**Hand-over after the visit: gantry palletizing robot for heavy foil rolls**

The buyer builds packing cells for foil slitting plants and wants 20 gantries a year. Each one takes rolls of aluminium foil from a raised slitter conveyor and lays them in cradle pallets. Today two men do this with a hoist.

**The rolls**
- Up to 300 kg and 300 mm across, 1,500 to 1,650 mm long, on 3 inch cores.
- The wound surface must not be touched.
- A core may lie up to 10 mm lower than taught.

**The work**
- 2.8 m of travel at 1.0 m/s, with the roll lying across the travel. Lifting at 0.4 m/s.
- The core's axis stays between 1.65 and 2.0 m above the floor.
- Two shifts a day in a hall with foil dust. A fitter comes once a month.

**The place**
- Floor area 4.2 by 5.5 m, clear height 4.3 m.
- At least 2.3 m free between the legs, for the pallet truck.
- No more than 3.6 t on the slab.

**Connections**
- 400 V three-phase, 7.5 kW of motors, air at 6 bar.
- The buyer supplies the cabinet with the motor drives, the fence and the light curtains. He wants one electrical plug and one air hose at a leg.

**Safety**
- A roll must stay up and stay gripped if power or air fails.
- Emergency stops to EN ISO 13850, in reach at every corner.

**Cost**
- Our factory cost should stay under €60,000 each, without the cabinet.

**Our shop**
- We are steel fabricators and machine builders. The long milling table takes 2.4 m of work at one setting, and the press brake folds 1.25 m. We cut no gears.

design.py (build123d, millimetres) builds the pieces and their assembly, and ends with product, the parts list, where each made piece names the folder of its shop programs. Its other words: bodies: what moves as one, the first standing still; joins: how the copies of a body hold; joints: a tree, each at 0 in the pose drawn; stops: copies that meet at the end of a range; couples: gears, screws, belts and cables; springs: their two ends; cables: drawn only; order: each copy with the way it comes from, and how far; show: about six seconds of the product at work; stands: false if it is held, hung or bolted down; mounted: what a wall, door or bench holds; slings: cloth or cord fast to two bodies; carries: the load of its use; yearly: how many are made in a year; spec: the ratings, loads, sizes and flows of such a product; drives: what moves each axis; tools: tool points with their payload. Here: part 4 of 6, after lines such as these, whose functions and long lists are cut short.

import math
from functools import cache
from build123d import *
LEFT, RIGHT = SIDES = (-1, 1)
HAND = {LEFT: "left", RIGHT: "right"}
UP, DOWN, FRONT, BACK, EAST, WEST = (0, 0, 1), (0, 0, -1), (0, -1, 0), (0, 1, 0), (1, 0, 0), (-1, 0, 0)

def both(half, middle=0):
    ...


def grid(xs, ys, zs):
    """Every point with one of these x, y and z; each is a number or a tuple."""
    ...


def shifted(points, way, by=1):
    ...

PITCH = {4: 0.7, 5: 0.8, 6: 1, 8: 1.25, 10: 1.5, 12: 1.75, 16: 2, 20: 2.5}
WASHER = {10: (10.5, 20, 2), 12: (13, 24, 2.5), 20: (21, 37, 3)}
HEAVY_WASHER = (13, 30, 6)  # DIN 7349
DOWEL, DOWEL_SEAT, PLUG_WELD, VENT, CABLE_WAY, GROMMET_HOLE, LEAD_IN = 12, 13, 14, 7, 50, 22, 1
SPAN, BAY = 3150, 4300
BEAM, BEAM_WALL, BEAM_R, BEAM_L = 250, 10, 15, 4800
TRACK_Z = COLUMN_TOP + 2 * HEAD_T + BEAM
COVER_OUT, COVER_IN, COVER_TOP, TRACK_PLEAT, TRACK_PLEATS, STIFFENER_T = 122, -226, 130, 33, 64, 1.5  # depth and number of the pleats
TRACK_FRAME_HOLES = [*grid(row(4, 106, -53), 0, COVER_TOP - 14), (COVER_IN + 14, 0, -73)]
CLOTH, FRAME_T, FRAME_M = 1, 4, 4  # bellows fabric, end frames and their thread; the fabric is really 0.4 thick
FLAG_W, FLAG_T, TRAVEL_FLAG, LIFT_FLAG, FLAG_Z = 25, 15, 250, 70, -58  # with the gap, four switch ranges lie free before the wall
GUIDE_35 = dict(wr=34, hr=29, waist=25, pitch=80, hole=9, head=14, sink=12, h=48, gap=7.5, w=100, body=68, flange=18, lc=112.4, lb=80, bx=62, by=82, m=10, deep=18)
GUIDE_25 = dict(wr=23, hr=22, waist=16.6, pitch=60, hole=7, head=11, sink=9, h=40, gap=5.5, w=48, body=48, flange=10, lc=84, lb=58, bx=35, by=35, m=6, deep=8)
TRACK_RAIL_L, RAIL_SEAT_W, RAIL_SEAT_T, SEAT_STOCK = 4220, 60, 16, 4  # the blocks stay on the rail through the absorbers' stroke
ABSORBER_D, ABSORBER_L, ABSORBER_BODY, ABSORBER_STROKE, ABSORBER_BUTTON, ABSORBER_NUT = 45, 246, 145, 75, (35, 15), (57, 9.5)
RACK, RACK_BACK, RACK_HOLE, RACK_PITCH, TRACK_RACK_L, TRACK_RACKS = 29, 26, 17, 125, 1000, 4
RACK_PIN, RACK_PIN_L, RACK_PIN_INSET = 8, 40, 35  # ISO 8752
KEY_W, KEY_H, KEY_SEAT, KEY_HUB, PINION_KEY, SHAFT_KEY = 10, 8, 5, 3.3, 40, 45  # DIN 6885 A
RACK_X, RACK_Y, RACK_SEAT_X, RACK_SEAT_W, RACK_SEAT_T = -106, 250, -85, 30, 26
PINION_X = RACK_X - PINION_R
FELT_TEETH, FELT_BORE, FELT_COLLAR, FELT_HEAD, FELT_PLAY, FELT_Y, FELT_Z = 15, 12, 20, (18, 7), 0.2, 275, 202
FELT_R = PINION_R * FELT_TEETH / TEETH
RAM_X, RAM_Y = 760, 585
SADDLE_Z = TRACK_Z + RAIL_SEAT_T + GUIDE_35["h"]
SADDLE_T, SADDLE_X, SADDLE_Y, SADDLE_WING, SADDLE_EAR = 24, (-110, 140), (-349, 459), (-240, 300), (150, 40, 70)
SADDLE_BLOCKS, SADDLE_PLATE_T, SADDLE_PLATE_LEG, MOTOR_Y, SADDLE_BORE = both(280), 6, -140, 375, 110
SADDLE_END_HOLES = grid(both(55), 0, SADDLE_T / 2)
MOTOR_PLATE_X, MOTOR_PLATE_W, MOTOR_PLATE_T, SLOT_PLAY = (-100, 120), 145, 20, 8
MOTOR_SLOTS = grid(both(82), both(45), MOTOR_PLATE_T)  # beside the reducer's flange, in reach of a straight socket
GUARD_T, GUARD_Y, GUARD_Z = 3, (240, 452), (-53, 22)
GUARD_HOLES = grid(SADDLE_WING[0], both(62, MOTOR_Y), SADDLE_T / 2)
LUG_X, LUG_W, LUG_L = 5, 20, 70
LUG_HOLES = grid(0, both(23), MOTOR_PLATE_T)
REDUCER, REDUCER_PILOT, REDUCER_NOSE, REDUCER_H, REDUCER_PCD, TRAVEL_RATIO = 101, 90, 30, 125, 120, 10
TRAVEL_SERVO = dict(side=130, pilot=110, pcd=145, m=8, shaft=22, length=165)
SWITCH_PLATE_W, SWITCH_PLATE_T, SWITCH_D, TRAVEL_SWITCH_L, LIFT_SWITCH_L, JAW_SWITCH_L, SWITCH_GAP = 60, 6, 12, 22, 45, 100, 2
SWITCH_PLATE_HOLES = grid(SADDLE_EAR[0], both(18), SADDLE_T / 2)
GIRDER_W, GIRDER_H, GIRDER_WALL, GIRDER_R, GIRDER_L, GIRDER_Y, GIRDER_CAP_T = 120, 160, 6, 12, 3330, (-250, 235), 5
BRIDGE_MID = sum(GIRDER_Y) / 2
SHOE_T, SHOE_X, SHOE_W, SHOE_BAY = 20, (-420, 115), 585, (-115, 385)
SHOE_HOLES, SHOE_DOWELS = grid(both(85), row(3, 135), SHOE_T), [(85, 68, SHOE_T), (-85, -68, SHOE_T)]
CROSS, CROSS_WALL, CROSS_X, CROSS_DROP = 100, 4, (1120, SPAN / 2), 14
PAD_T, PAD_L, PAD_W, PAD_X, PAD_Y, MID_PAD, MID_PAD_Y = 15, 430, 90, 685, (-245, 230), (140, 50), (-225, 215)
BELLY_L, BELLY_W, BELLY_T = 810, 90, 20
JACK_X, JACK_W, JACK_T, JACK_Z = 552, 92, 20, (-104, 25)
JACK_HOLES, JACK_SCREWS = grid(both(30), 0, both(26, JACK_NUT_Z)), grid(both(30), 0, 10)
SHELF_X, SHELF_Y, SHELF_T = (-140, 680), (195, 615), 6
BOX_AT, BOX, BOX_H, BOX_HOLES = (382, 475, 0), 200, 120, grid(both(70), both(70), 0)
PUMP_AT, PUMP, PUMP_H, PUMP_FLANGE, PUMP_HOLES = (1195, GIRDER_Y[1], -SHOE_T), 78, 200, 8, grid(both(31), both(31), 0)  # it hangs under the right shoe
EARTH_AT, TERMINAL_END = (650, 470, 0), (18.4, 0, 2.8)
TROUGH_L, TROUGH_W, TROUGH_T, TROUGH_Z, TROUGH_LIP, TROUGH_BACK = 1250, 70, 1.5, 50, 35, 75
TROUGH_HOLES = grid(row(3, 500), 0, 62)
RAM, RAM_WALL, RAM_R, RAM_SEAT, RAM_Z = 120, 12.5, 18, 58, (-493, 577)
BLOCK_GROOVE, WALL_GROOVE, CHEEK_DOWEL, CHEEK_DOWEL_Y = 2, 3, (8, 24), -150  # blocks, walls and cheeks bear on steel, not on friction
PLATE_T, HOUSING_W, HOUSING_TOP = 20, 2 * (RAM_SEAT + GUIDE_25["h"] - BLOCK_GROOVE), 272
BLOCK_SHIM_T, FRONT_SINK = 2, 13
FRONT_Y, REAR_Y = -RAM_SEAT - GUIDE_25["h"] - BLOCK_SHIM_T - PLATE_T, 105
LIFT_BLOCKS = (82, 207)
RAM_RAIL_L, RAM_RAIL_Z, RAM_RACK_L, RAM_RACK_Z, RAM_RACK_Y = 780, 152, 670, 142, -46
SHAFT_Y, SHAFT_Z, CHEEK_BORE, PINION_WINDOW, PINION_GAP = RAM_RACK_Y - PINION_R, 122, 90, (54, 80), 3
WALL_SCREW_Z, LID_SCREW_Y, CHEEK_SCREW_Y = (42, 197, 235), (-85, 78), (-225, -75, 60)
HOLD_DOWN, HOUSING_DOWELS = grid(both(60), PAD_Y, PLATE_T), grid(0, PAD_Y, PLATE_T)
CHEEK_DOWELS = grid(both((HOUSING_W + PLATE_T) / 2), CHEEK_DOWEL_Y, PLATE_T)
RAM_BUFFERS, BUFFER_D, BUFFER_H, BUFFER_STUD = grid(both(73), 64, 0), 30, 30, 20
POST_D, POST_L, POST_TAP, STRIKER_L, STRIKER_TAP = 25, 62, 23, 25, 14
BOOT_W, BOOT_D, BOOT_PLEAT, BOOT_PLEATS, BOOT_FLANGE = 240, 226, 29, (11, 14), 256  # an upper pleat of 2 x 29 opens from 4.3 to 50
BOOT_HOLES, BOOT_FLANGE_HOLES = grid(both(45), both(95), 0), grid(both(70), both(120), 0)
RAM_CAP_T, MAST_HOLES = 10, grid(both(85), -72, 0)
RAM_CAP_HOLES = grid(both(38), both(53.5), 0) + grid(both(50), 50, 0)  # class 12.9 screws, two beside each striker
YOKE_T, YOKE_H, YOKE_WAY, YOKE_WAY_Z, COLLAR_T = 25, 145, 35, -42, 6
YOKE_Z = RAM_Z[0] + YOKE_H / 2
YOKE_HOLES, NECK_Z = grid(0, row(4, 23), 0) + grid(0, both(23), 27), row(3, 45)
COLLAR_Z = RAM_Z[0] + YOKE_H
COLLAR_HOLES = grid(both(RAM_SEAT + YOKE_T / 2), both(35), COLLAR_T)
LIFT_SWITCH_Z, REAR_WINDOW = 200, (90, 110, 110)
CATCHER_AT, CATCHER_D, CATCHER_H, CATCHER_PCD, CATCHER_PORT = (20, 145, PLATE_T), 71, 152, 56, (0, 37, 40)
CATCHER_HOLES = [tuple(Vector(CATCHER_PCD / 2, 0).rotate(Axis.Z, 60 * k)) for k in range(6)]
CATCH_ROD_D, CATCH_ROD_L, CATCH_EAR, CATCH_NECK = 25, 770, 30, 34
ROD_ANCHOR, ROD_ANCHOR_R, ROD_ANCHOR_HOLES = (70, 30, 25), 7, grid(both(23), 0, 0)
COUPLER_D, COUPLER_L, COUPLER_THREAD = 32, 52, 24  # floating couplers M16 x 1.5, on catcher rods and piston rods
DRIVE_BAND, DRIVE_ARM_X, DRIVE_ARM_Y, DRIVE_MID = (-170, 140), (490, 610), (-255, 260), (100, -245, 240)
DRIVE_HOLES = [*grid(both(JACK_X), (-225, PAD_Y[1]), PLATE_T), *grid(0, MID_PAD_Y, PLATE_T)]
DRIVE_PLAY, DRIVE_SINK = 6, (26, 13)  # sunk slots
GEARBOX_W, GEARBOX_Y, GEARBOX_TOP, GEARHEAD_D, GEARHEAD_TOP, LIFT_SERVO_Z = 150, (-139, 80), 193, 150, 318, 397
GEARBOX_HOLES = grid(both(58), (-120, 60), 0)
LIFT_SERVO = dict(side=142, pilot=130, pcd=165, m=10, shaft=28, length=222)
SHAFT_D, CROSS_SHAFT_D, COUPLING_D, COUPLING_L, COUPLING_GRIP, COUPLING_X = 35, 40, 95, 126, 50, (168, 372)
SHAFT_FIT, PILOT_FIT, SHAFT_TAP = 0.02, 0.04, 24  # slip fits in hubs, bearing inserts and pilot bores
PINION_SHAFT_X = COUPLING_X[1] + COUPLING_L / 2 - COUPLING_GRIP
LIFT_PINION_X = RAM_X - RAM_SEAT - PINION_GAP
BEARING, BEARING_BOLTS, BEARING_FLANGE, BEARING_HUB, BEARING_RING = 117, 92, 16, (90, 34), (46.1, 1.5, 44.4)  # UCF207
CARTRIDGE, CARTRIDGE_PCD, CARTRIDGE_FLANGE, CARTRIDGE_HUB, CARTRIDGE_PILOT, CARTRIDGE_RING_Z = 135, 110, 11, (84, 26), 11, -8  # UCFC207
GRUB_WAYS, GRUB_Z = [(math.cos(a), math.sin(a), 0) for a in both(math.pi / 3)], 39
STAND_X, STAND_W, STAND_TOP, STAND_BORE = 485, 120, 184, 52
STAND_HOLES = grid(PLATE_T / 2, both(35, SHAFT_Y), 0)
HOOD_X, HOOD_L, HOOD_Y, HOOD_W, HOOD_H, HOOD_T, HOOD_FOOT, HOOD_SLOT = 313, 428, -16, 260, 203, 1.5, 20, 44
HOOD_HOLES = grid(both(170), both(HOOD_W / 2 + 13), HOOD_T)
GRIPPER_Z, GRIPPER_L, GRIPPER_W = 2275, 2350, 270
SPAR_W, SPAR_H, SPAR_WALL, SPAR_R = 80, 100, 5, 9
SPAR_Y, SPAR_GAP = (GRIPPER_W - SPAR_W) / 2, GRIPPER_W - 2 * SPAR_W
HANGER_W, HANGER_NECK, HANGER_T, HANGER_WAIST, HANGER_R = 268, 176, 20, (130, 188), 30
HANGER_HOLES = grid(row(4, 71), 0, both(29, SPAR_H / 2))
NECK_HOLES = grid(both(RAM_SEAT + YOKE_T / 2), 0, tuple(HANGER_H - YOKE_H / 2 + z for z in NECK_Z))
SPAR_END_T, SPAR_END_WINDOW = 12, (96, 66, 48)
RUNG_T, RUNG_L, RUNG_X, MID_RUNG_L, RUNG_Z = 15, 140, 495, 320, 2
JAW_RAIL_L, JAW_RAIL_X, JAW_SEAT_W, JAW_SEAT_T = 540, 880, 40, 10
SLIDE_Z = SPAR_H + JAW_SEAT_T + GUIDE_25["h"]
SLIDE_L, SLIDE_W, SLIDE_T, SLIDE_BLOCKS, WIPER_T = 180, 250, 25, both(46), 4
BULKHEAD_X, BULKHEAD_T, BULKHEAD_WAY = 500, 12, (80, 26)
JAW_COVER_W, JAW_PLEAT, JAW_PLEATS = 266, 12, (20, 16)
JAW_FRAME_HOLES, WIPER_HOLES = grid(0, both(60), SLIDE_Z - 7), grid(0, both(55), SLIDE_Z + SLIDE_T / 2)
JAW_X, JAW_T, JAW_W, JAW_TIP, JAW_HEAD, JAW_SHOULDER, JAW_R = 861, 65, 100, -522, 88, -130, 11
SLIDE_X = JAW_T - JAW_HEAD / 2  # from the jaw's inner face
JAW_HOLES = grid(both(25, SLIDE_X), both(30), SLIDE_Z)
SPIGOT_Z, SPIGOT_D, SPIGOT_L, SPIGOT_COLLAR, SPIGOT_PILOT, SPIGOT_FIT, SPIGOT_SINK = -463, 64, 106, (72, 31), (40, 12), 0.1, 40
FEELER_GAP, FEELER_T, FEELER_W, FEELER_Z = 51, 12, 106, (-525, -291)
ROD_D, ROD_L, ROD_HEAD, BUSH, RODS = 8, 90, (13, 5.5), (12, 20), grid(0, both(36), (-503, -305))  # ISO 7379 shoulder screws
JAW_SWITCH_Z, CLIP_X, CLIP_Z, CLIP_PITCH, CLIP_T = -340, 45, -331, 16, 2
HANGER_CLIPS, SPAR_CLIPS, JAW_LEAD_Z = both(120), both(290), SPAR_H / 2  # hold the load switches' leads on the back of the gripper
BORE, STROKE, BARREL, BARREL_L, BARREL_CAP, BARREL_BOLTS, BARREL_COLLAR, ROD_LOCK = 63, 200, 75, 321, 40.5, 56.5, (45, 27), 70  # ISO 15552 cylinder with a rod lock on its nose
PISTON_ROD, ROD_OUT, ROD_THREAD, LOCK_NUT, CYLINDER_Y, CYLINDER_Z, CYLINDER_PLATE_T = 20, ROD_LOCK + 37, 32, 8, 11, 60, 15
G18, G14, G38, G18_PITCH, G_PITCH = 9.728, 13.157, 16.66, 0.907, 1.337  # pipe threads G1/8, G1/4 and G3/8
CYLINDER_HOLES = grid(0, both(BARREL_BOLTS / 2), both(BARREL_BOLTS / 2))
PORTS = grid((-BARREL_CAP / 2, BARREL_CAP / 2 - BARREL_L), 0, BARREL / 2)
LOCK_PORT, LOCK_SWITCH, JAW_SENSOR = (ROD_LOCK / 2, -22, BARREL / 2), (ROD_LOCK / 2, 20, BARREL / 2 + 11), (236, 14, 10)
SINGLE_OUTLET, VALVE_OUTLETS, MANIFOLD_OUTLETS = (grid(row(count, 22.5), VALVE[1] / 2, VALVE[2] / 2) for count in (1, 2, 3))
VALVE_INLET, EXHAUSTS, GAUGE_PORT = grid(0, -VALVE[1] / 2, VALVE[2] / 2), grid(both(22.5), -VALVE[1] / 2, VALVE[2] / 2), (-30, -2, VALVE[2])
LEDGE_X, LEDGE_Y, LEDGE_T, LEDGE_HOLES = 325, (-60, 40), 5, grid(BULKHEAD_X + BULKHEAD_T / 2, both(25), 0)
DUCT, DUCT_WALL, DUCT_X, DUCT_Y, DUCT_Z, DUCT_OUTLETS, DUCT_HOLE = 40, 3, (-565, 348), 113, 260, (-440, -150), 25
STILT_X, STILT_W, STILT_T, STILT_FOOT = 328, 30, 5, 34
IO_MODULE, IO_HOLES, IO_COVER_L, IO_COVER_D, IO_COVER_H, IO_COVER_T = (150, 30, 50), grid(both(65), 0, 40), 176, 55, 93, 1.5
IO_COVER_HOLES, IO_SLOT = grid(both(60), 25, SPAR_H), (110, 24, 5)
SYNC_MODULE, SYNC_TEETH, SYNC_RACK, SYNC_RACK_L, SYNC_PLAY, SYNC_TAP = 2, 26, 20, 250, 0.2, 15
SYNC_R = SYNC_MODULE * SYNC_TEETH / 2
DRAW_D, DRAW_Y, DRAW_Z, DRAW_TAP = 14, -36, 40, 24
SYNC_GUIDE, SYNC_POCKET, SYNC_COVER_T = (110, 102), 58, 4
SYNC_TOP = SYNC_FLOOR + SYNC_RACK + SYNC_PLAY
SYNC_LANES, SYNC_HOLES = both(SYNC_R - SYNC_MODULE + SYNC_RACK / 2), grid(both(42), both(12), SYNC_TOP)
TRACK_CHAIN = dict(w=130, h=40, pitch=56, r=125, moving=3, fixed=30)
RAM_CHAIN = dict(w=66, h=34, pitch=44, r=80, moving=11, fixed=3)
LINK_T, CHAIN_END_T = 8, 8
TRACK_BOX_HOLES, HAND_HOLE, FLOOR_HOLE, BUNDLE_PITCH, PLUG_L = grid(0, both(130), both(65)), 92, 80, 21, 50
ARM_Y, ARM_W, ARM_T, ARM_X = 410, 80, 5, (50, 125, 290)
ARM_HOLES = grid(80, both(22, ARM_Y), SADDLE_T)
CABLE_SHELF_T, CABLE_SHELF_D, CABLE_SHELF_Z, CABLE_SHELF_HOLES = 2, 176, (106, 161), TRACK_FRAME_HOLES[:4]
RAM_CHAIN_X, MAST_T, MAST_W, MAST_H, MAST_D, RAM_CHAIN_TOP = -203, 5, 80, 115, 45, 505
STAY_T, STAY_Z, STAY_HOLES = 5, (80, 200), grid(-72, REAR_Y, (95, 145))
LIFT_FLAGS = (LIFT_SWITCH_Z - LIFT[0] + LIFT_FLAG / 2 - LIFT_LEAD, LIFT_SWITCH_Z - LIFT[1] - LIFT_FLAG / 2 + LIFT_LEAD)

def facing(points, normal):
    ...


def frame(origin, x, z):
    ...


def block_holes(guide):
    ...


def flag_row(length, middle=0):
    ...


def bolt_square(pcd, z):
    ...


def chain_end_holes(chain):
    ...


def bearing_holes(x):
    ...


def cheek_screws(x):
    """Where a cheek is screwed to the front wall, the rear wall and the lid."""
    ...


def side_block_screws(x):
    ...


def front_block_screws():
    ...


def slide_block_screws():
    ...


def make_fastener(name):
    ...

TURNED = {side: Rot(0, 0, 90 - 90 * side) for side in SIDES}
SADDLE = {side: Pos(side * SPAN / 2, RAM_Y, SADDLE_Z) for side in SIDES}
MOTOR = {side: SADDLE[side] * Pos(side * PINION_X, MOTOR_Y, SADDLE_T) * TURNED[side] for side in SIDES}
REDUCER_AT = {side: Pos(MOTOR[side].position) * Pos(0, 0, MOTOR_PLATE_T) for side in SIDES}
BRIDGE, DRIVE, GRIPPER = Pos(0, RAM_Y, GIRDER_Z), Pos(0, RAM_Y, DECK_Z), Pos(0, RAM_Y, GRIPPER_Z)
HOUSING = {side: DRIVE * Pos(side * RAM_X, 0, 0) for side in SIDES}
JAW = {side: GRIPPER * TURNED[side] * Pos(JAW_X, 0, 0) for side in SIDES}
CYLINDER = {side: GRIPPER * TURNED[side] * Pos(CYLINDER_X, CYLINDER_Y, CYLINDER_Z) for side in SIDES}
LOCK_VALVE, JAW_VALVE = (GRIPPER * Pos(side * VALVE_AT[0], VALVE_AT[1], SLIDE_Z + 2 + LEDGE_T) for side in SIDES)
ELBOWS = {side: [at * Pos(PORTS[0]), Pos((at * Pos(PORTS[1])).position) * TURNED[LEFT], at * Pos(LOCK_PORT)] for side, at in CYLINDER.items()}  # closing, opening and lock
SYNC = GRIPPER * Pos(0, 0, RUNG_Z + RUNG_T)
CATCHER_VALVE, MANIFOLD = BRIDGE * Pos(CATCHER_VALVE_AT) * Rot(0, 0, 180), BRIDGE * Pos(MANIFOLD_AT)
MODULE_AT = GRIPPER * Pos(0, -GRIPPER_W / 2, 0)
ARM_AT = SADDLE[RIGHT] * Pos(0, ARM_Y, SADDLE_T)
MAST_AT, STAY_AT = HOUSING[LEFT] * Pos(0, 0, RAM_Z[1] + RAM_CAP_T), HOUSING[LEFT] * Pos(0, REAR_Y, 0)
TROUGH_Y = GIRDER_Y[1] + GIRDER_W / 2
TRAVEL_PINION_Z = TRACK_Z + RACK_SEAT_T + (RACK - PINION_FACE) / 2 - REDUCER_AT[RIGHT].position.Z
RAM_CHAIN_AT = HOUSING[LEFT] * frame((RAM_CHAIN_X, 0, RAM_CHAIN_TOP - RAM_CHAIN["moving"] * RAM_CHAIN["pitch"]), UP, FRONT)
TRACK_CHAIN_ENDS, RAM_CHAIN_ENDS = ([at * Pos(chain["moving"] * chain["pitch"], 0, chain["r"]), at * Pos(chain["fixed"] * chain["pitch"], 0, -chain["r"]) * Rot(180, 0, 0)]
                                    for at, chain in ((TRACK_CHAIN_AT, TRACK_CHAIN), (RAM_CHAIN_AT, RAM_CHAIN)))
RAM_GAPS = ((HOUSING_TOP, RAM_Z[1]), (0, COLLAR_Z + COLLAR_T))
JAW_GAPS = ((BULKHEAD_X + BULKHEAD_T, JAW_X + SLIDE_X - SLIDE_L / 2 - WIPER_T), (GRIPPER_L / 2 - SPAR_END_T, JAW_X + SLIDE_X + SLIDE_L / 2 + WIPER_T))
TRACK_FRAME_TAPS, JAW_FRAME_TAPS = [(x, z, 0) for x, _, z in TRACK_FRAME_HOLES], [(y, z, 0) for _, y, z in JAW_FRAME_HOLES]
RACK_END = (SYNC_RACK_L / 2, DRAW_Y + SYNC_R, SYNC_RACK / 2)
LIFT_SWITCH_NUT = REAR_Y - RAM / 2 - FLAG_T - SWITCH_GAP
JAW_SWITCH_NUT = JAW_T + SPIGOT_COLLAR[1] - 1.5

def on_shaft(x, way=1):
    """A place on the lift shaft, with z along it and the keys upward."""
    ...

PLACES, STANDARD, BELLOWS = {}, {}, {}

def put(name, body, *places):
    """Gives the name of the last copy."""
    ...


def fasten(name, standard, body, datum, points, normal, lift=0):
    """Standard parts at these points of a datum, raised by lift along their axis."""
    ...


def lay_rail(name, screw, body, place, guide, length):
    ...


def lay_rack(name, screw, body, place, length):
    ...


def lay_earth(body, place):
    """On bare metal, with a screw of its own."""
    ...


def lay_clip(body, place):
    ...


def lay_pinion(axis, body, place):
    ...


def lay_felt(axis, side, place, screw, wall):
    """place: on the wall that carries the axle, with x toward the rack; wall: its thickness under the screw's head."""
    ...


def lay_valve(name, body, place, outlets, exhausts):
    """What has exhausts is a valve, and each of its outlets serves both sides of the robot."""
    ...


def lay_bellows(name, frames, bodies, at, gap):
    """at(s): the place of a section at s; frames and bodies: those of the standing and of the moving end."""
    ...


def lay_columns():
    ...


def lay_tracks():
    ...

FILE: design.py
def lay_saddles():
    for side, at in SADDLE.items():
        hand, reducer = HAND[side], REDUCER_AT[side]
        put(f"{hand.title()} saddle", "bridge", at)
        for block in (at * frame((0, y, -GUIDE_35["h"]), BACK, UP) for y in SADDLE_BLOCKS):
            put("Track block", "bridge", block)
            fasten("Saddle screw", "ISO4762 M10x30", "bridge", block, block_holes(GUIDE_35), UP, SADDLE_T - 11)
        for end, y in zip(SIDES, SADDLE_Y):
            middle = at * Pos(0, y + end * SADDLE_PLATE_T / 2, TRACK_Z - SADDLE_Z) * TURNED[side]
            put("Saddle plate", "bridge", middle * Pos(0, SADDLE_PLATE_T / 2, 0))
            fasten("Saddle plate screw", "ISO4762 M8x20", "bridge", at * Pos(0, y, 0), SADDLE_END_HOLES, (0, end, 0), SADDLE_PLATE_T)
            taken = CABLE_SHELF_HOLES if side == end == RIGHT else []
            fasten("Saddle frame screw", "ISO4762 M4x10", "bridge", middle, [p for p in TRACK_FRAME_HOLES if p not in taken], (0, -end * side, 0), SADDLE_PLATE_T / 2)
        put("Motor plate", "bridge", MOTOR[side])
        fasten("Motor plate washer", "ISO7089 M10", "bridge", MOTOR[side], MOTOR_SLOTS, UP)
        fasten("Motor plate screw", "ISO4017 M10x40", "bridge", MOTOR[side], MOTOR_SLOTS, UP, WASHER[10][2])
        lug = MOTOR[side] * Pos(LUG_X - PINION_X, 0, 0)
        put("Adjuster lug", "bridge", lug)
        fasten("Lug screw", "ISO4762 M8x35", "bridge", lug, LUG_HOLES, UP)
        fasten("Adjuster screw", "ISO4762 M10x50", "bridge", lug, [(LUG_W / 2, 0, MOTOR_PLATE_T / 2)], EAST)
        put("Travel reducer", "bridge", reducer)
        fasten("Reducer screw", "ISO4762 M8x25", "bridge", MOTOR[side], bolt_square(REDUCER_PCD, 0), DOWN, -9)
        put("Reducer output", f"{hand} pinion", reducer)
        lay_pinion("Travel", f"{hand} pinion", reducer * Pos(0, 0, TRAVEL_PINION_Z))
        lay_felt("Travel", side, at * frame((side * (RACK_X - FELT_R), FELT_Y, GUARD_Z[0] + GUARD_T), (side, 0, 0), UP), "ISO7380 M8x16", GUARD_T)
        put(f"{hand.title()} pinion guard", "bridge", at)
        fasten("Pinion guard screw", "ISO7380 M6x12", "bridge", at, [(side * x, y, z) for x, y, z in GUARD_HOLES], (-side, 0, 0), GUARD_T)
        servo = reducer * Pos(0, 0, REDUCER_H)
        put("Reducer input", f"{hand} rotor", servo)
        put("Travel servo", "bridge", servo)
        put("Travel rotor", f"{hand} rotor", servo)
        fasten("Travel servo screw", "ISO4762 M8x30", "bridge", servo, bolt_square(TRAVEL_SERVO["pcd"], 14), UP)
    outward = SADDLE[LEFT] * TURNED[LEFT]
    put("Switch plate", "bridge", outward * Pos(SADDLE_EAR[0], 0, 0))
    fasten("Switch plate screw", "ISO4762 M6x16", "bridge", outward, SWITCH_PLATE_HOLES, EAST, SWITCH_PLATE_T)
    put("Travel switch", "bridge", outward * frame((BEAM / 2 + FLAG_T + SWITCH_GAP, 0, TRACK_Z + FLAG_Z - SADDLE_Z), BACK, EAST))
    put("Chain arm", "bridge", ARM_AT)
    fasten("Chain arm screw", "ISO4762 M8x20", "bridge", SADDLE[RIGHT], ARM_HOLES, UP, ARM_T)
    shelf = SADDLE[RIGHT] * Pos(0, SADDLE_Y[1], TRACK_Z - SADDLE_Z)
    put("Cable shelf", "bridge", shelf)
    fasten("Cable shelf screw", "ISO4762 M4x12", "bridge", shelf, CABLE_SHELF_HOLES, FRONT, CABLE_SHELF_T)  # through the saddle plate into the bellows' frame


def lay_bridge():
    for name, y in zip(("Front girder", "Rear girder"), GIRDER_Y):
        put(name, "bridge", BRIDGE * Pos(0, y, GIRDER_H / 2))
        put("Girder cap", "bridge", *[BRIDGE * Pos(side * GIRDER_L / 2, y, GIRDER_H / 2) * TURNED[side] for side in SIDES])
    for side in SIDES:
        put("Cross tube", "bridge", *[BRIDGE * Pos(side * x, BRIDGE_MID, GIRDER_H - CROSS_DROP - CROSS / 2) for x in CROSS_X])
        shoe = BRIDGE * Pos(side * SPAN / 2, BRIDGE_MID, -SHOE_T) * TURNED[side]
        put("Bridge shoe", "bridge", shoe)
        put("Shoe washer", "bridge", *[shoe * Pos(p) for p in SHOE_HOLES])
        fasten("Shoe screw", "ISO4762 M12x45", "bridge", shoe, SHOE_HOLES, UP, HEAVY_WASHER[2])
        if side == LEFT:
            fasten("Shoe dowel", "ISO2338 12x30", "bridge", shoe, SHOE_DOWELS, UP, -SHOE_T - DOWEL_SEAT)
        for name, y in zip(("Front pad", "Rear pad"), PAD_Y):
            put(name, "bridge", DRIVE * Pos(side * PAD_X, y, -PAD_T / 2) * Rot(0, 90 - 90 * side, 0) * Pos(0, 0, -PAD_T / 2))
        jack = DRIVE * Pos(side * JACK_X, GIRDER_Y[0] - GIRDER_W / 2, 0)
        put("Jack block", "bridge", jack)
        put("Jack nut plate", "bridge", jack * Pos(0, GIRDER_WALL, 0))
        fasten("Jack block screw", "ISO4762 M10x40", "bridge", jack, JACK_HOLES, FRONT, JACK_T)
        fasten("Jack nut", "ISO4032 M12", "bridge", jack, JACK_SCREWS, FRONT, JACK_T)
        fasten("Jack screw", "ISO4017 M12x120", "bridge", DRIVE * Pos(side * JACK_X, DRIVE_ARM_Y[0], 0), JACK_SCREWS, FRONT, 120)
    put("Middle pad", "bridge", *[DRIVE * Pos(0, y, -PAD_T) for y in MID_PAD_Y])
    put("Belly strap", "bridge", BRIDGE * Pos(0, GIRDER_Y[0], -BELLY_T))
    put("Service deck", "bridge", BRIDGE * Pos(0, 0, -SHELF_T))
    lay_earth("bridge", BRIDGE * frame(EARTH_AT, FRONT, UP))
    put("Junction box", "bridge", BRIDGE * Pos(BOX_AT))
    put("Grease pump", "bridge", BRIDGE * Pos(PUMP_AT))
    fasten("Pump screw", "ISO4762 M6x16", "bridge", BRIDGE * Pos(PUMP_AT), PUMP_HOLES, DOWN, PUMP_FLANGE)
    fasten("Deck screw", "ISO4762 M8x16", "bridge", BRIDGE, shifted(BOX_HOLES, BOX_AT), DOWN, SHELF_T)
    lay_valve("Catcher valve", "bridge", CATCHER_VALVE, SINGLE_OUTLET, EXHAUSTS[1:])
    lay_valve("Air manifold", "bridge", MANIFOLD, MANIFOLD_OUTLETS, [])
    put("Pressure switch", "bridge", MANIFOLD * Pos(GAUGE_PORT))
    for trough in (BRIDGE * Pos(x, TROUGH_Y, TROUGH_Z) for x in both(TROUGH_L / 2)):
        put("Cable trough", "bridge", trough)
        fasten("Trough screw", "ISO7380 M6x10", "bridge", trough, TROUGH_HOLES, BACK, TROUGH_T)


def lay_lift_drive():
    for name in ("Drive plate", "Gearbox", "Gearhead", "Motor adapter"):
        put(name, "bridge", DRIVE)
    fasten("Drive plate washer", "ISO7089 M12", "bridge", DRIVE, DRIVE_HOLES, UP, -DRIVE_SINK[1])
    fasten("Drive plate screw", "ISO4762 M12x30", "bridge", DRIVE, DRIVE_HOLES, UP, WASHER[12][2] - DRIVE_SINK[1])
    fasten("Gearbox screw", "ISO4762 M10x35", "bridge", DRIVE, GEARBOX_HOLES, DOWN)
    servo = DRIVE * Pos(0, 0, LIFT_SERVO_Z)
    put("Lift servo", "bridge", servo)
    fasten("Lift servo screw", "ISO4762 M10x30", "bridge", servo, bolt_square(LIFT_SERVO["pcd"], 14), UP)
    put("Lift rotor", "lift rotor", servo)
    put("Gearhead input", "lift rotor", servo)
    put("Bevel pinion", "bevel pinion", DRIVE)
    put("Lay shaft", "lay shaft", DRIVE * frame((0, 0, SHAFT_Z), UP, EAST))
    put("Gearbox output", "lift shaft", on_shaft(0))
    for side in SIDES:
        inward = (-side, 0, 0)
        put("Coupling", "lift shaft", *[on_shaft(side * x) for x in COUPLING_X])
        hubs = [hub for x in COUPLING_X for hub in both((COUPLING_L - COUPLING_GRIP) / 2, x)]
        put("Shaft key", "lift shaft", *[on_shaft(side * x) * frame((SHAFT_D / 2 - KEY_SEAT, 0, 0), UP, EAST) for x in hubs])
        put("Cross shaft", "lift shaft", on_shaft(side * sum(COUPLING_X) / 2, side))
        put("Pinion shaft", "lift shaft", on_shaft(side * PINION_SHAFT_X, side))
        lay_pinion("Lift", "lift shaft", on_shaft(side * LIFT_PINION_X, -side))
        put("Bearing stand", "bridge", DRIVE * Pos(side * STAND_X, SHAFT_Y, 0) * TURNED[side])
        fasten("Stand screw", "ISO4762 M10x35", "bridge", DRIVE, [(side * (STAND_X + x), y, 0) for x, y, _ in STAND_HOLES], DOWN)
        stand, cartridge = on_shaft(side * STAND_X, -side), on_shaft(side * (RAM_X - HOUSING_W / 2 - PLATE_T), -side)
        put("Flanged bearing", "bridge", stand)
        fasten("Stand bearing bolt", "ISO4017 M12x35", "bridge", DRIVE, bearing_holes(side * STAND_X), inward, BEARING_FLANGE)
        put("Cheek bearing", "bridge", cartridge)
        fasten("Cheek bearing bolt", "ISO4017 M12x25", "bridge", cartridge, bolt_square(CARTRIDGE_PCD, CARTRIDGE_FLANGE), UP)
        for name, ring in (("Bearing ring", stand), ("Cheek bearing ring", cartridge * Pos(0, 0, CARTRIDGE_RING_Z))):
            put(name, "lift shaft", ring)
            for way in GRUB_WAYS:
                fasten("Bearing set screw", "ISO4026 M6x6", "lift shaft", ring, [(0, 0, GRUB_Z)], way, (SHAFT_D - SHAFT_FIT) / 2 + 6)
        hood = DRIVE * Pos(side * HOOD_X, HOOD_Y, PLATE_T)
        put("Drive cover", "bridge", hood)
        put("Drive cover end", "bridge", *[hood * Pos(x, 0, 0) for x in both((HOOD_L - HOOD_T) / 2)])
        fasten("Drive cover screw", "ISO7380 M6x12", "bridge", hood, HOOD_HOLES, UP)


def lay_rams():
    for side, at in HOUSING.items():
        hand, out, wall = HAND[side].title(), (side, 0, 0), (HOUSING_W + PLATE_T) / 2
        put("Housing base", "bridge", at)
        fasten("Housing screw", "ISO4762 M12x30", "bridge", at, HOLD_DOWN, UP, -13)
        fasten("Housing dowel", "ISO2338 12x40", "bridge", at, HOUSING_DOWELS, UP, -40)
        fasten("Cheek dowel", "ISO2338 {}x{}".format(*CHEEK_DOWEL), "bridge", at, CHEEK_DOWELS, UP, -CHEEK_DOWEL[1] / 2 - 1)
        fasten("Cheek foot screw", "ISO4762 M10x25", "bridge", at, grid(both(wall), CHEEK_SCREW_Y, 0), DOWN, -11)
        put(f"{hand} outer cheek", "bridge", at * Pos(side * wall, 0, 0))
        put(f"{hand} inner cheek", "bridge", at * Pos(-side * wall, 0, 0))
        put(f"{hand} front wall", "bridge", at * Pos(0, FRONT_Y, 0))
        put("Block shim", "bridge", at * Pos(0, FRONT_Y + PLATE_T, 0))
        put("Rear wall", "bridge", at * Pos(0, REAR_Y, 0))
        put("Housing lid", "bridge", at * Pos(0, 0, HOUSING_TOP))
        for face in SIDES:
            front, rear, lid = cheek_screws(face * (wall + PLATE_T / 2))
            fasten("Wall screw", "ISO4762 M8x25", "bridge", at, front + rear, (face, 0, 0), -9)
            fasten("Lid screw", "ISO4762 M8x25", "bridge", at, lid, (face, 0, 0), -9)
        fasten("Lift block screw", "ISO4762 M6x16", "bridge", at, side_block_screws(side * (wall + PLATE_T / 2)), out, -9)
        fasten("Lift block screw", "ISO4762 M6x16", "bridge", at, front_block_screws(), FRONT, -FRONT_SINK)
        put("Stop post", "bridge", *[at * Pos(p) for p in RAM_BUFFERS])
        fasten("Post screw", "ISO4762 M8x35", "bridge", at, RAM_BUFFERS, UP, PLATE_T)
        put("Upper buffer", "bridge", *[at * place for place in facing(shifted(RAM_BUFFERS, DOWN, POST_L), DOWN)])
        put("Lower buffer", "bridge", *[at * Pos(p) for p in shifted(RAM_BUFFERS, UP, HOUSING_TOP)])
        put("Lift switch", "bridge", at * frame((0, REAR_Y - LIFT_SWITCH_NUT, LIFT_SWITCH_Z), EAST, BACK))
        put(f"{hand} ram", "rams", at)
        for normal in (FRONT, out):
            seat = lambda z: at * frame(Vector(normal) * RAM_SEAT + Vector(0, 0, z), UP, normal)
            lay_rail("Ram rail", "ISO4762 M6x25", "rams", seat(RAM_RAIL_Z), GUIDE_25, RAM_RAIL_L)
            put("Lift block", "bridge", *[seat(z) for z in LIFT_BLOCKS])
        rack = at * frame((-side * (RAM_SEAT + RACK / 2), RAM_RACK_Y, RAM_RACK_Z), (0, 0, -side), (-side, 0, 0)) * Pos(0, 0, -RACK / 2)
        lay_rack("Ram rack", "ISO4762 M8x30", "rams", rack, RAM_RACK_L)
        lay_felt("Lift", side, at * frame((-side * HOUSING_W / 2, RAM_RACK_Y - FELT_R, FELT_Z), BACK, out), "ISO4762 M8x25", PLATE_T - 9)
        for place in (at * frame((0, RAM / 2, z), UP, BACK) for z in LIFT_FLAGS):
            put("Lift flag", "rams", place)
            fasten("Flag screw", "ISO10642 M6x25", "rams", place, grid(flag_row(LIFT_FLAG), 0, FLAG_T), UP)
        cap, collar = at * Pos(0, 0, RAM_Z[1]), at * Pos(0, 0, COLLAR_Z)
        put("Ram cap", "rams", cap)
        fasten("Ram cap screw", "ISO4762 M6x25", "rams", cap, RAM_CAP_HOLES, UP, RAM_CAP_T)
        put("Striker", "rams", *[cap * Pos(p) for p in RAM_BUFFERS])
        fasten("Striker screw", "ISO10642 M8x20", "rams", cap, RAM_BUFFERS, UP, RAM_CAP_T)
        put("Ram collar", "rams", collar)
        fasten("Collar screw", "ISO4762 M6x16", "rams", collar, COLLAR_HOLES, UP)
        for yoke in (at * TURNED[face] * Pos(RAM_SEAT, 0, YOKE_Z) for face in SIDES):
            put("Yoke", "rams", yoke)
            fasten("Yoke screw", "ISO4762 M12x40", "rams", yoke, YOKE_HOLES, EAST, YOKE_T)
        level = lambda z: at * Pos(0, 0, z)
        lay_bellows("Upper ram bellows", ("Upper bellows frame", "Upper bellows frame"), ("bridge", "rams"), level, RAM_GAPS[0])
        lay_bellows("Lower ram bellows", ("Lower bellows flange", "Lower bellows frame"), ("bridge", "rams"), level, RAM_GAPS[1])
        fasten("Cap frame screw", "ISO4762 M4x10", "rams", cap, BOOT_HOLES, UP, RAM_CAP_T - FRAME_M)
        fasten("Lid frame screw", "ISO4762 M4x16", "bridge", level(HOUSING_TOP), BOOT_HOLES, DOWN, PLATE_T - 2 * FRAME_M)
        fasten("Flange screw", "ISO4762 M5x12", "bridge", at, BOOT_FLANGE_HOLES, DOWN, FRAME_T)
        fasten("Collar frame screw", "ISO7380 M4x10", "rams", collar, BOOT_HOLES, DOWN)
    put("Chain mast", "rams", MAST_AT)
    fasten("Mast screw", "ISO7380 M6x12", "rams", MAST_AT, MAST_HOLES, UP, MAST_T)
    put("Cable grommet", "rams", MAST_AT)
    put("Chain stay", "bridge", STAY_AT)
    fasten("Stay screw", "ISO4762 M8x20", "bridge", HOUSING[LEFT], STAY_HOLES, BACK, STAY_T)
    put("Ram chain", "rams", RAM_CHAIN_AT)  # its links roll between mast and stay, but are drawn as one piece on the rams
    for body, end, t in zip(("rams", "bridge"), RAM_CHAIN_ENDS, (MAST_T, STAY_T)):
        put("Ram chain end", body, end)
        fasten("Ram chain screw", "ISO7380 M6x12", body, end, chain_end_holes(RAM_CHAIN), UP, t)

def lay_hangers():
    # Shims make up the difference between the yokes and the welded beam's width, and are not drawn
    for side, at in HOUSING.items():
        foot, catcher, anchor = GRIPPER * Pos(side * RAM_X, 0, 0), at * Pos(CATCHER_AT), at * Pos(*CATCHER_AT[:2], COLLAR_Z - CATCH_EAR)
        put("Front hanger", "rams", foot * Pos(0, -GRIPPER_W / 2, 0))
        put("Rear hanger", "rams", foot * Pos(0, GRIPPER_W / 2 + HANGER_T, 0))
        for face in (foot * TURNED[end] * Pos(0, -GRIPPER_W / 2, 0) for end in SIDES):
            put("Hanger nut plate", "rams", face * Pos(0, SPAR_WALL, 0))
            fasten("Hanger screw", "ISO4762 M12x40", "rams", face, HANGER_HOLES, FRONT, HANGER_T)
            fasten("Neck screw", "ISO4762 M12x40", "rams", face, NECK_HOLES, FRONT, HANGER_T)
        put("Safety catcher", "bridge", catcher)
        fasten("Catcher screw", "ISO4762 M6x25", "bridge", catcher, CATCHER_HOLES, DOWN, PLATE_T - 7)
        put("Catcher fitting", "bridge", catcher * frame(CATCHER_PORT, EAST, BACK))
        put("Rod anchor", "rams", anchor)
        fasten("Rod anchor screw", "ISO4762 M5x40", "rams", anchor, ROD_ANCHOR_HOLES, UP, CATCH_EAR)
        put("Catcher coupler", "rams", anchor)
        put("Catcher rod", "rams", anchor * Pos(0, 0, COUPLER_L))


def lay_gripper():
    put("Front spar", "rams", GRIPPER * Pos(0, -SPAR_Y, 0))
    put("Rear spar", "rams", GRIPPER * Pos(0, SPAR_Y, 0))
    put("Middle rung", "rams", GRIPPER * Pos(0, 0, RUNG_Z))
    put("Rack guide", "rams", SYNC)
    fasten("Jaw pinion axle", "ISO2338 12x32", "rams", SYNC, [(0, 0, 0)], UP)
    put("Jaw pinion", "jaw pinion", GRIPPER * Pos(0, 0, DRAW_Z - SYNC_RACK / 2))
    put("Rack guide cover", "rams", SYNC * Pos(0, 0, SYNC_TOP))
    fasten("Rack guide screw", "ISO4762 M8x50", "rams", SYNC, SYNC_HOLES, UP, SYNC_COVER_T)
    put("Duct", "rams", GRIPPER * Pos(0, DUCT_Y, DUCT_Z))
    put("Duct grommet", "rams", *[GRIPPER * place for place in facing(grid(DUCT_OUTLETS, DUCT_Y, DUCT_Z), DOWN)])
    put("Field module", "rams", MODULE_AT)
    fasten("Module screw", "ISO4762 M5x35", "rams", MODULE_AT, IO_HOLES, FRONT, IO_MODULE[1])
    put("Module cover", "rams", MODULE_AT)
    put("Slot grommet", "rams", MODULE_AT * Pos(0, -IO_MODULE[1] / 2, SPAR_H))
    fasten("Module cover screw", "ISO7380 M5x8", "rams", MODULE_AT, IO_COVER_HOLES, UP, IO_COVER_T)
    lay_valve("Lock valve", "rams", LOCK_VALVE, SINGLE_OUTLET, EXHAUSTS[1:])
    lay_valve("Jaw valve", "rams", JAW_VALVE, VALVE_OUTLETS, EXHAUSTS)
    for side in SIDES:
        half, cylinder = GRIPPER * TURNED[side], CYLINDER[side]
        put("Rung", "rams", half * Pos(RUNG_X, 0, RUNG_Z))
        put("Spar end", "rams", half * Pos(GRIPPER_L / 2 - SPAR_END_T, 0, 0))
        put("Bulkhead", "rams", half * Pos(BULKHEAD_X, 0, 0))
        put("Cylinder plate", "rams", cylinder * Pos(ROD_LOCK, 0, 0))
        put("Jaw cylinder", "rams", cylinder)
        fasten("Cylinder screw", "ISO4762 M8x30", "rams", cylinder, CYLINDER_HOLES, EAST, ROD_LOCK + CYLINDER_PLATE_T)
        put("Air elbow", "rams", *ELBOWS[side][:2])
        put("Lock elbow", "rams", ELBOWS[side][2])
        put("Jaw sensor", "rams", cylinder * Pos(-BARREL_L / 2, 0, (BARREL - 3) / 2))
        for y in both(SPAR_Y):
            put("Jaw rail seat", "rams", half * Pos(JAW_RAIL_X, y, SPAR_H))
            lay_rail("Jaw rail", "ISO4762 M6x20", "rams", half * Pos(JAW_RAIL_X, y, SPAR_H + JAW_SEAT_T), GUIDE_25, JAW_RAIL_L)
        put("Valve ledge", "rams", GRIPPER * Pos(0, 0, SLIDE_Z + 2 + LEDGE_T / 2) * Rot(0, 90 - 90 * side, 0) * Pos(0, 0, -LEDGE_T / 2))
        fasten("Ledge screw", "ISO4762 M5x16", "rams", half, LEDGE_HOLES, UP, SLIDE_Z + 2 + LEDGE_T)
        post = GRIPPER * Pos(side * STILT_X, DUCT_Y - DUCT / 2, SPAR_H)
        put("Duct post", "rams", post)
        fasten("Duct post screw", "ISO7380 M5x12", "rams", post, [(0, -DUCT / 2, 0)], UP, STILT_T)
        fasten("Duct screw", "ISO7380 M5x16", "rams", post, [(0, DUCT / 2, DUCT_Z - SPAR_H)], UP, DUCT_WALL)
        fasten("Duct nut", "ISO7040 M5", "rams", post, [(0, DUCT / 2, DUCT_Z - SPAR_H)], DOWN, STILT_T)


def lay_jaws():
    for side, at in JAW.items():
        jaw, pad, half = f"{HAND[side]} jaw", f"{HAND[side]} pad", GRIPPER * TURNED[side]
        put("Jaw", jaw, at)
        put("Jaw slide", jaw, at * Pos(SLIDE_X, 0, SLIDE_Z))
        fasten("Jaw screw", "ISO4762 M12x40", jaw, at, JAW_HOLES, UP, SLIDE_T - 13)
        put("Jaw block", jaw, *[at * Pos(SLIDE_X + x, y, SPAR_H + JAW_SEAT_T) for y in both(SPAR_Y) for x in SLIDE_BLOCKS])
        fasten("Slide screw", "ISO4762 M6x25", jaw, at, slide_block_screws(), UP, -7)
        put("Piston rod", jaw, CYLINDER[side] * Pos(STROKE / 2, 0, 0))
        coupler = at * frame((JAW_T - JAW_HEAD, CYLINDER_Y, CYLINDER_Z), UP, WEST)
        put("Rod coupler", jaw, coupler)
        fasten("Rod nut", "ISO4035 M16x1.5", jaw, coupler, [(0, 0, COUPLER_L + LOCK_NUT)], DOWN)
        rod_end = half * frame((SYNC_RACK_L / 2, DRAW_Y, DRAW_Z), UP, EAST)
        put("Jaw rack", jaw, half * Pos(0, -SYNC_R, DRAW_Z - SYNC_RACK / 2))
        fasten("Rack stud", f"ISO4026 M8x{2 * SYNC_TAP}", jaw, rod_end, [(0, 0, SYNC_TAP)], UP)
        put("Draw rod", jaw, rod_end)
        fasten("Draw rod screw", "ISO4762 M8x100", jaw, at, [(JAW_T, DRAW_Y, DRAW_Z)], EAST, -9)
        lay_clip(jaw, at * frame((CLIP_X, side * JAW_W / 2, CLIP_Z), EAST, (0, side, 0)))
        for end, name, gap, t in zip(SIDES, ("Inner", "Outer"), JAW_GAPS, (BULKHEAD_T, SPAR_END_T)):
            plate = at * Pos(SLIDE_X + end * (SLIDE_L + WIPER_T) / 2, 0, 0)
            put("Slide plate", jaw, plate)
            fasten("Slide plate screw", "ISO7380 M5x12", jaw, plate, WIPER_HOLES, (end, 0, 0), WIPER_T / 2)
            lay_bellows(f"{name} jaw bellows", ["Jaw bellows frame"] * 2, ("rams", jaw), lambda x: half * frame((x, 0, 0), BACK, EAST), gap)
            fasten("Slide frame screw", "ISO4762 M4x8", jaw, plate, JAW_FRAME_HOLES, (-end, 0, 0), WIPER_T / 2)
            fasten("Beam frame screw", "ISO7380 M4x16", "rams", half * Pos(gap[0], 0, 0), JAW_FRAME_HOLES, (end, 0, 0), t)
        put("Spigot", jaw, at * frame((0, 0, SPIGOT_Z), UP, WEST))
        fasten("Spigot screw", "ISO4762 M16x110", jaw, at, [(0, 0, SPIGOT_Z)], WEST, SPIGOT_L - SPIGOT_SINK)
        put("Load switch", jaw, at * frame((JAW_T - JAW_SWITCH_NUT, 0, JAW_SWITCH_Z), UP, EAST))
        put("Jaw pad", pad, at * Pos(-FEELER_GAP - FEELER_T, 0, SPIGOT_Z))
        for rod in (at * place for place in facing(RODS, EAST)):
            put("Rod bush", jaw, rod)
            put("Pad spring", jaw, rod * Pos(0, 0, -FEELER_GAP))
            put("Pad rod", pad, rod * Pos(0, 0, -FEELER_GAP))
    on_hangers = tuple(ram + x for ram in both(RAM_X) for x in HANGER_CLIPS)
    for p in grid(on_hangers, GRIPPER_W / 2 + HANGER_T, JAW_LEAD_Z) + grid(SPAR_CLIPS, GRIPPER_W / 2, JAW_LEAD_Z):
        lay_clip("rams", GRIPPER * frame(p, EAST, BACK))


for lay in (lay_columns, lay_tracks, lay_saddles, lay_bridge, lay_lift_drive, lay_rams, lay_hangers, lay_gripper, lay_jaws):
    lay()


def copies(name, piece=None):
    piece = piece or make_fastener(STANDARD[name])
    return [place * piece for _, place in PLACES[name]]


# ---------------------------------------------------------------- parts list

COPIES = {f"{kind}-{k}": entry for kind, entries in PLACES.items() for k, entry in enumerate(entries, 1)}
STEEL, SHEET, ALLOY, SHAFT_STEEL = "mild steel S235", "steel DC01", "aluminium 6061-T6", "alloy steel 42CrMo4"
CREAM, GREY, BLACK, NICKEL = "#ddd6c3 paint", "#8d9094 paint", "#151517 paint", "#6f7276 nickel"
ANODISED, GREEN = "#77777a anodised aluminium", "#17753a anodised aluminium"
FABRIC, FELT, PLASTIC, RUBBER, BLUED, BRIGHT = "#111113 fabric", "#6b6558 felt", "black plastic", "black rubber", "blackened steel", "steel"


def pick(*kinds, side=0, end=0, body=None):
    """The copies of these kinds: all, or those on one side, at one end of the tracks, or on one body."""
    return [f"{kind}-{k}" for kind in kinds for k, (on, place) in enumerate(PLACES[kind], 1)
            if body in (None, on) and side * place.position.X >= 0 and end * (place.position.Y - BAY / 2) >= 0]


def made(material, finish, *kinds):
    return {kind: {"folder": kind.lower().replace(" ", "_"), "material": material, "finish": finish} for kind in kinds}


def bought(name, material, finish, grams, *threads):
    return {"bought": name, "material": material, "finish": finish, "grams": grams, **({"threads": sum(threads, [])} if threads else {})}


def thread(points, normal, d, depth, pitch=None, male=False):
    return [{"male": male, "d": d, "pitch": pitch or PITCH[d], "from": list(a), "to": list(b)} for a, b in zip(points, shifted(points, normal, -depth))]


def stud(d, length, pitch=None, at=(0, 0, 0), normal=UP):
    return thread([at], normal, d, length, pitch, male=True)


def guide_block(name, guide, grams):
    return bought(name, "steel", BRIGHT, grams, thread(block_holes(guide), UP, guide["m"], guide["deep"]))


def proximity_switch(length, grams):
    return bought(f"inductive proximity switch M12 x 1 x {length}, range 4 on all metals, 24 V PNP, with lock nut", "brass", "nickel", grams, stud(SWITCH_D, length, 1, normal=DOWN))


def air_block(name, grams, outlets, exhausts, *more):
    return bought(name, "aluminium", BLACK, grams, thread(outlets, BACK, G14, 10, G_PITCH), thread(VALVE_INLET + exhausts, FRONT, G14, 10, G_PITCH), *more)


def bearing_ring(unit):
    return bought(unit, "steel", BRIGHT, 216, *[thread(shifted([(0, 0, GRUB_Z)], way, BEARING_RING[0] / 2), way, 6, 5.5) for way in GRUB_WAYS])


TRAVEL_MOTOR = "AC servo motor 130 frame, 400 V 1.5 kW 4.8 N m 3000 rpm, with brake and absolute encoder"
LIFT_MOTOR = "AC servo motor 142 frame, 400 V 4.5 kW 14.3 N m 3000 rpm, with 25 N m brake and absolute encoder"
TRAVEL_GEARS = "planetary reducer size 100, 10:1, clamp hub for the motor, keyed shaft 32, sealed"
LIFT_GEARS = "helical-bevel gearbox with planetary input stage, 25:1, 650 N m, 1300 N m in an emergency stop, clamp hub for the motor, two keyed shafts 35, sealed"
TRACK_RACK_SET, RAM_RACK_SET = (f"helical rack and pinion set, module 3, 20 teeth, hardened and ground, keyway under a tooth, rack {length}, with felt lubricating pinion" for length in (TRACK_RACK_L, RAM_RACK_L))
JAW_RACK_SET = f"rack and pinion set, module {SYNC_MODULE}, {SYNC_TEETH} teeth on a plain bearing, two racks {SYNC_RACK} x {SYNC_RACK} x {SYNC_RACK_L} with one end tapped M8"
PILLOW, PILOTED_PILLOW = "flanged ball bearing unit UCF207, sealed", "piloted flanged ball bearing unit UCFC207, sealed"
AIR_CYLINDER = "pneumatic cylinder ISO 15552 63 x 200, double acting, cushioned, 6 bar, with rod lock 2.4 kN closed by springs, opened by air or by hand, and its switch"
STOP_STATION = "emergency stop button in a box, two NC contacts, 24 V"
TRACK_CARRIER, RAM_CARRIER = (f"energy chain {chain['w']} x {chain['h']} R{chain['r']}, with end brackets and strain relief" for chain in (TRACK_CHAIN, RAM_CHAIN))
TRACK_COVER, RAM_COVER, JAW_COVER = (f"folding bellows {width} wide, coated fabric on PVC stiffeners, glued to steel end frames" for width in (COVER_OUT - COVER_IN, BOOT_W, JAW_COVER_W))

PIECES = {
    **made(STEEL, CREAM, "Column", "Front left column", "Feed column", "Base plate", "Base rib", "Head plate", "Beam pad", "Short gusset", "Long gusset", "Left side beam", "Right side beam", "Diaphragm", "Rail seat", "Rack seat",
           "Tie", "Tie flange", "Tie pad", "End plate", "Left saddle", "Right saddle", "Switch plate", "Chain arm", "Front girder", "Rear girder", "Girder cap", "Cross tube", "Bridge shoe",
           "Front pad", "Rear pad", "Middle pad", "Belly strap", "Service deck", "Drive plate", "Housing base", "Front spar", "Rear spar", "Middle rung", "Rung", "Spar end",
           "Bulkhead", "Cylinder plate", "Jaw rail seat", "Jack nut plate", "Hanger nut plate", "Chain mast"),
    **made(STEEL, GREY, "Duct post"),
    **made(SHEET, CREAM, "Foot cover", "Drive cover", "Drive cover end", "Module cover", "Chain tray", "Cable trough", "Cable shelf"),
    **made(SHEET, GREY, "Drip tray", "Drip tray A", "Drip tray B", "Guard strip", "Scanner bracket"),
    **made(SHEET, BLACK, "Left pinion guard", "Right pinion guard"),
    **made(STEEL, NICKEL, "Left outer cheek", "Left inner cheek", "Right outer cheek", "Right inner cheek", "Left front wall", "Right front wall", "Rear wall", "Housing lid",
           "Bearing stand", "Jack block", "Yoke", "Front hanger", "Rear hanger"),
    **made(STEEL, BLUED, "Stop block", "Travel flag", "Lift flag", "Saddle plate", "Motor plate", "Adjuster lug", "Pinion cap", "Stop post", "Ram cap", "Ram collar",
           "Chain stay", "Valve ledge", "Slide plate", "Tie shim", "Block shim", "Striker", "Rod anchor", "Draw rod", "Rack guide cover"),
    **made("structural steel S355", BLACK, "Left ram", "Right ram"),
    **made(SHAFT_STEEL, BLUED, "Cross shaft", "Pinion shaft"),
    **made("steel C45", "chrome", "Spigot"),
    "Jaw": {"folder": "jaw", "material": ALLOY, "finish": ANODISED, "threads": thread([(JAW_T - JAW_HEAD, CYLINDER_Y, CYLINDER_Z)], WEST, 16, 28, 1.5)},
    **made(ALLOY, ANODISED, "Jaw slide", "Rack guide"),
    **made(ALLOY, GREEN, "Jaw pad"),
    **made("aluminium 6063-T6", ANODISED, "Duct"),
    **made("phosphor bronze", "bronze", "Rod bush"),
    **made("stainless steel 304", "stainless steel", "Pad spring"),
    **{kind: {"bought": standard, "finish": "zinc steel" if kind.startswith(("End ", "Earth", "Foot cover", "Guard strip")) else BLUED} for kind, standard in STANDARD.items()},
    "Track rail": bought(f"profile rail HGR35 x {TRACK_RAIL_L}", "steel", BRIGHT, 26600),
    "Ram rail": bought(f"profile rail HGR25 x {RAM_RAIL_L}", "steel", BRIGHT, 2500),
    "Jaw rail": bought(f"profile rail HGR25 x {JAW_RAIL_L}", "steel", BRIGHT, 1730),
    "Track block": guide_block("linear guide block HGW35CC, light preload, with wipers", GUIDE_35, 1560),
    "Lift block": guide_block("linear guide block HGH25CA, with wipers", GUIDE_25, 510),
    "Jaw block": guide_block("linear guide block HGH25CA, with wipers", GUIDE_25, 510),
    "Safety catcher": bought(f"safety catcher for a {CATCH_ROD_D} rod, load 10 kN, holds 20 kN, closed by springs, opened by air at 6 bar, with 24 V switches for released and clamped", "steel", BLUED, 3260,
                             thread(CATCHER_HOLES, DOWN, 6, 15), thread([CATCHER_PORT], BACK, G14, 10, G_PITCH)),
    "Catcher rod": bought(f"linear shaft {CATCH_ROD_D} f7 x {CATCH_ROD_L}, hardened and hard chromed, stud M16 x 1.5", "steel", "chrome", 3000, stud(16, COUPLER_THREAD, 1.5)),
    **dict.fromkeys(("Catcher coupler", "Rod coupler"), bought("floating rod coupler M16 x 1.5, 1.5 mm and 2 degrees each way, 21 kN", "steel", BLUED, 280,
                                                               stud(16, COUPLER_THREAD, 1.5), thread([(0, 0, COUPLER_L)], UP, 16, COUPLER_THREAD + 3, 1.5))),
    **dict.fromkeys(("Track rack pin", "Ram rack pin", "Stop pin"), bought(f"slotted spring pin ISO 8752 {RACK_PIN} x {RACK_PIN_L}, heavy duty, 42.76 kN", "spring steel", BLUED, 9)),
    "Track rack": bought(TRACK_RACK_SET, "steel", BLUED, 5600),
    "Travel pinion": bought(TRACK_RACK_SET, "steel", BRIGHT, 710),
    "Ram rack": bought(RAM_RACK_SET, "steel", BLUED, 3750),
    "Lift pinion": bought(RAM_RACK_SET, "steel", BRIGHT, 710),
    "Jaw rack": bought(JAW_RACK_SET, "steel", BLUED, 690, thread([RACK_END], EAST, 8, SYNC_TAP + 1)),
    "Jaw pinion": bought(JAW_RACK_SET, "steel", BRIGHT, 310),
    "Travel felt pinion": bought(TRACK_RACK_SET, "felt", FELT, 20),
    "Travel felt axle": bought(TRACK_RACK_SET, "steel", BRIGHT, 48, thread([(0, 0, 0)], DOWN, 8, 16)),
    "Lift felt pinion": bought(RAM_RACK_SET, "felt", FELT, 20),
    "Lift felt axle": bought(RAM_RACK_SET, "steel", BRIGHT, 48, thread([(0, 0, 0)], DOWN, 8, 16)),
    "Pinion key": bought(f"parallel key DIN 6885 A 10 x 8 x {PINION_KEY}", "steel", BRIGHT, 24),
    "Shaft key": bought(f"parallel key DIN 6885 A 10 x 8 x {SHAFT_KEY}", "steel", BRIGHT, 27),
    "Shoe washer": bought("heavy washer DIN 7349 13 x 30 x 6", "steel", BLUED, 27),
    "Shock absorber": bought(f"hydraulic shock absorber M{ABSORBER_D} x 1.5, stroke {ABSORBER_STROKE}, 1130 J a stroke", "steel", BLUED, 1590, stud(ABSORBER_D, ABSORBER_BODY, 1.5, (0, 0, ABSORBER_L))),
    "Absorber nut": bought(f"slotted lock nut M{ABSORBER_D} x 1.5", "steel", BLUED, 68, thread([(0, 0, 0)], DOWN, ABSORBER_D, ABSORBER_NUT[1], 1.5)),
    **dict.fromkeys(("Upper buffer", "Lower buffer"), bought(f"polyurethane buffer {BUFFER_D} x {BUFFER_H}, 90 Shore A, stud M8 x {BUFFER_STUD}", "TPU", RUBBER, 41, stud(8, BUFFER_STUD))),
    "Travel servo": bought(TRAVEL_MOTOR, "aluminium", BLACK, 5600),
    "Travel rotor": bought(TRAVEL_MOTOR, "steel", BRIGHT, 2400),
    "Travel reducer": bought(TRAVEL_GEARS, "steel", GREY, 4600, thread(bolt_square(REDUCER_PCD, 0), DOWN, 8, 16), thread(bolt_square(TRAVEL_SERVO["pcd"], REDUCER_H), UP, 8, 20)),
    "Reducer output": bought(TRAVEL_GEARS, "steel", BRIGHT, 2400, thread([(0, 0, TRAVEL_PINION_Z + 1)], DOWN, 10, SHAFT_TAP)),
    "Reducer input": bought(TRAVEL_GEARS, "steel", BRIGHT, 700),
    "Lift servo": bought(LIFT_MOTOR, "aluminium", BLACK, 11000),
    "Lift rotor": bought(LIFT_MOTOR, "steel", BRIGHT, 4800),
    "Gearbox": bought(LIFT_GEARS, "cast iron", BLACK, 15000, thread(shifted(GEARBOX_HOLES, UP, PLATE_T), DOWN, 10, 20)),
    "Gearhead": bought(LIFT_GEARS, "steel", "#d8d4c8 paint", 7500),
    "Motor adapter": bought(LIFT_GEARS, "aluminium", BLACK, 3000, thread(bolt_square(LIFT_SERVO["pcd"], LIFT_SERVO_Z), UP, 10, 20)),
    "Gearhead input": bought(LIFT_GEARS, "steel", BRIGHT, 700),
    "Bevel pinion": bought(LIFT_GEARS, "steel", BRIGHT, 3600),
    "Lay shaft": bought(LIFT_GEARS, "steel", BRIGHT, 2200),
    "Gearbox output": bought(LIFT_GEARS, "steel", BRIGHT, 4000),
    "Coupling": bought("fail-safe jaw coupling size 42, free of backlash, 560 N m, peak 1120 N m, split clamp hubs with keyways, bore 35", "steel", BRIGHT, 4200),
    "Flanged bearing": bought(PILLOW, "cast iron", BLACK, 1284),
    "Bearing ring": bearing_ring(PILLOW),
    "Cheek bearing": bought(PILOTED_PILLOW, "cast iron", BLACK, 1480),
    "Cheek bearing ring": bearing_ring(PILOTED_PILLOW),
    "Front track bellows": bought(TRACK_COVER, "fabric", FABRIC, 3400),
    "Rear track bellows": bought(TRACK_COVER, "fabric", FABRIC, 3400),
    "Track bellows frame": bought(TRACK_COVER, "steel", BLACK, 680, thread(TRACK_FRAME_TAPS, DOWN, FRAME_M, FRAME_T)),
    "Upper ram bellows": bought(RAM_COVER, "fabric", FABRIC, 290),
    "Lower ram bellows": bought(RAM_COVER, "fabric", FABRIC, 325),
    "Upper bellows frame": bought(RAM_COVER, "steel", BLACK, 400, thread(BOOT_HOLES, DOWN, FRAME_M, FRAME_T)),
    "Lower bellows frame": bought(RAM_COVER, "steel", BLACK, 400, thread(BOOT_HOLES, DOWN, FRAME_M, FRAME_T)),
    "Lower bellows flange": bought(RAM_COVER, "steel", BLACK, 620),
    "Inner jaw bellows": bought(JAW_COVER, "fabric", FABRIC, 110),
    "Outer jaw bellows": bought(JAW_COVER, "fabric", FABRIC, 75),
    "Jaw bellows frame": bought(JAW_COVER, "steel", BLACK, 110, thread(JAW_FRAME_TAPS, DOWN, FRAME_M, FRAME_T)),
    "Track chain": bought(TRACK_CARRIER, "PA6-GF30", PLASTIC, 2690),
    "Track chain end": bought(TRACK_CARRIER, "steel", BLACK, 500, thread(chain_end_holes(TRACK_CHAIN), UP, 6, CHAIN_END_T - 0.5)),
    "Ram chain": bought(RAM_CARRIER, "PA6-GF30", PLASTIC, 650),
    "Ram chain end": bought(RAM_CARRIER, "steel", BLACK, 230, thread(chain_end_holes(RAM_CHAIN), UP, 6, CHAIN_END_T - 0.5)),
    "Travel switch": proximity_switch(TRAVEL_SWITCH_L, 15),
    "Lift switch": proximity_switch(LIFT_SWITCH_L, 30),
    "Load switch": proximity_switch(JAW_SWITCH_L, 55),
    "Jaw cylinder": bought(AIR_CYLINDER, "aluminium", "aluminium", 3100, thread(shifted(CYLINDER_HOLES, EAST, ROD_LOCK), EAST, 8, 18), thread(PORTS, UP, G38, 10, G_PITCH),
                           thread([LOCK_PORT], UP, G18, 10, G18_PITCH)),
    "Piston rod": bought(AIR_CYLINDER, "steel", "chrome", 1090, stud(16, ROD_THREAD, 1.5, (ROD_OUT, 0, 0), WEST)),
    "Pad rod": bought(f"shoulder screw ISO 7379 {ROD_D} x {ROD_L} M6", "steel", BRIGHT, 42, stud(6, 11)),
    "Jaw sensor": bought(f"clip-in position sensor for a cylinder's slot, range {STROKE + 24}, 24 V", "PA6", PLASTIC, 45),
    "Pressure switch": bought("pressure switch G1/4, 24 V, set to 5 bar", "PA6", PLASTIC, 70, stud(G14, 8, G_PITCH)),
    "Cable clip": bought("cable saddle for a 6 cable", "PA6", PLASTIC, 1),
    **dict.fromkeys(("Catcher valve", "Lock valve"), air_block("solenoid valve 3/2 G1/4, 24 V 3 W, vents without power", 270, SINGLE_OUTLET, EXHAUSTS[1:])),
    "Jaw valve": air_block("solenoid valve 5/3 G1/4, 24 V 3 W, vents both outlets without power", 323, VALVE_OUTLETS, EXHAUSTS),
    "Air manifold": air_block("air manifold G1/4, three outlets and a gauge port", 160, MANIFOLD_OUTLETS, [], thread([GAUGE_PORT], UP, G14, 10, G_PITCH)),
    **dict.fromkeys(("Air fitting", "Catcher fitting"), bought("push-in fitting G1/4", "brass", "nickel", 18, stud(G14, 8, G_PITCH))),
    "Air branch": bought("push-in twin fitting G1/4, swivelling", "brass", "nickel", 30, stud(G14, 8, G_PITCH)),
    "Silencer": bought("sintered exhaust silencer G1/4", "brass", "bronze", 22, stud(G14, 8, G_PITCH)),
    "Air elbow": bought("push-in elbow G3/8, throttled both ways", "brass", "nickel", 35, stud(G38, 8, G_PITCH)),
    "Lock elbow": bought("push-in elbow G1/8", "brass", "nickel", 28, stud(G18, 8, G18_PITCH)),
    "Air unit": bought("air filter and regulator with gauge, check valve and lockable vent valve, G1/4, 6 bar", "aluminium", GREY, 560),
    "Field module": bought("safety fieldbus module with inputs and two-pole safe outputs, 24 V 4 A, IP67", "PA6", PLASTIC, 330),
    "Junction box": bought("junction box with safety fieldbus terminals and glands, 24 V 10 A, IP65", "steel", CREAM, 3600, thread(BOX_HOLES, DOWN, 8, 14)),
    "Grease pump": bought("cartridge grease pump 24 V 30 W, eight outlets", "PA6", PLASTIC, 1400),
    "Track box": bought("terminal box with a lid, eight keyed sockets and a hose coupling, 500 V 25 A, IP65", "steel", CREAM, 3800),
    "Entry plate": bought(f"split cable entry grommet {FLOOR_HOLE}, with strain relief for ten lines", "rubber", RUBBER, 70),
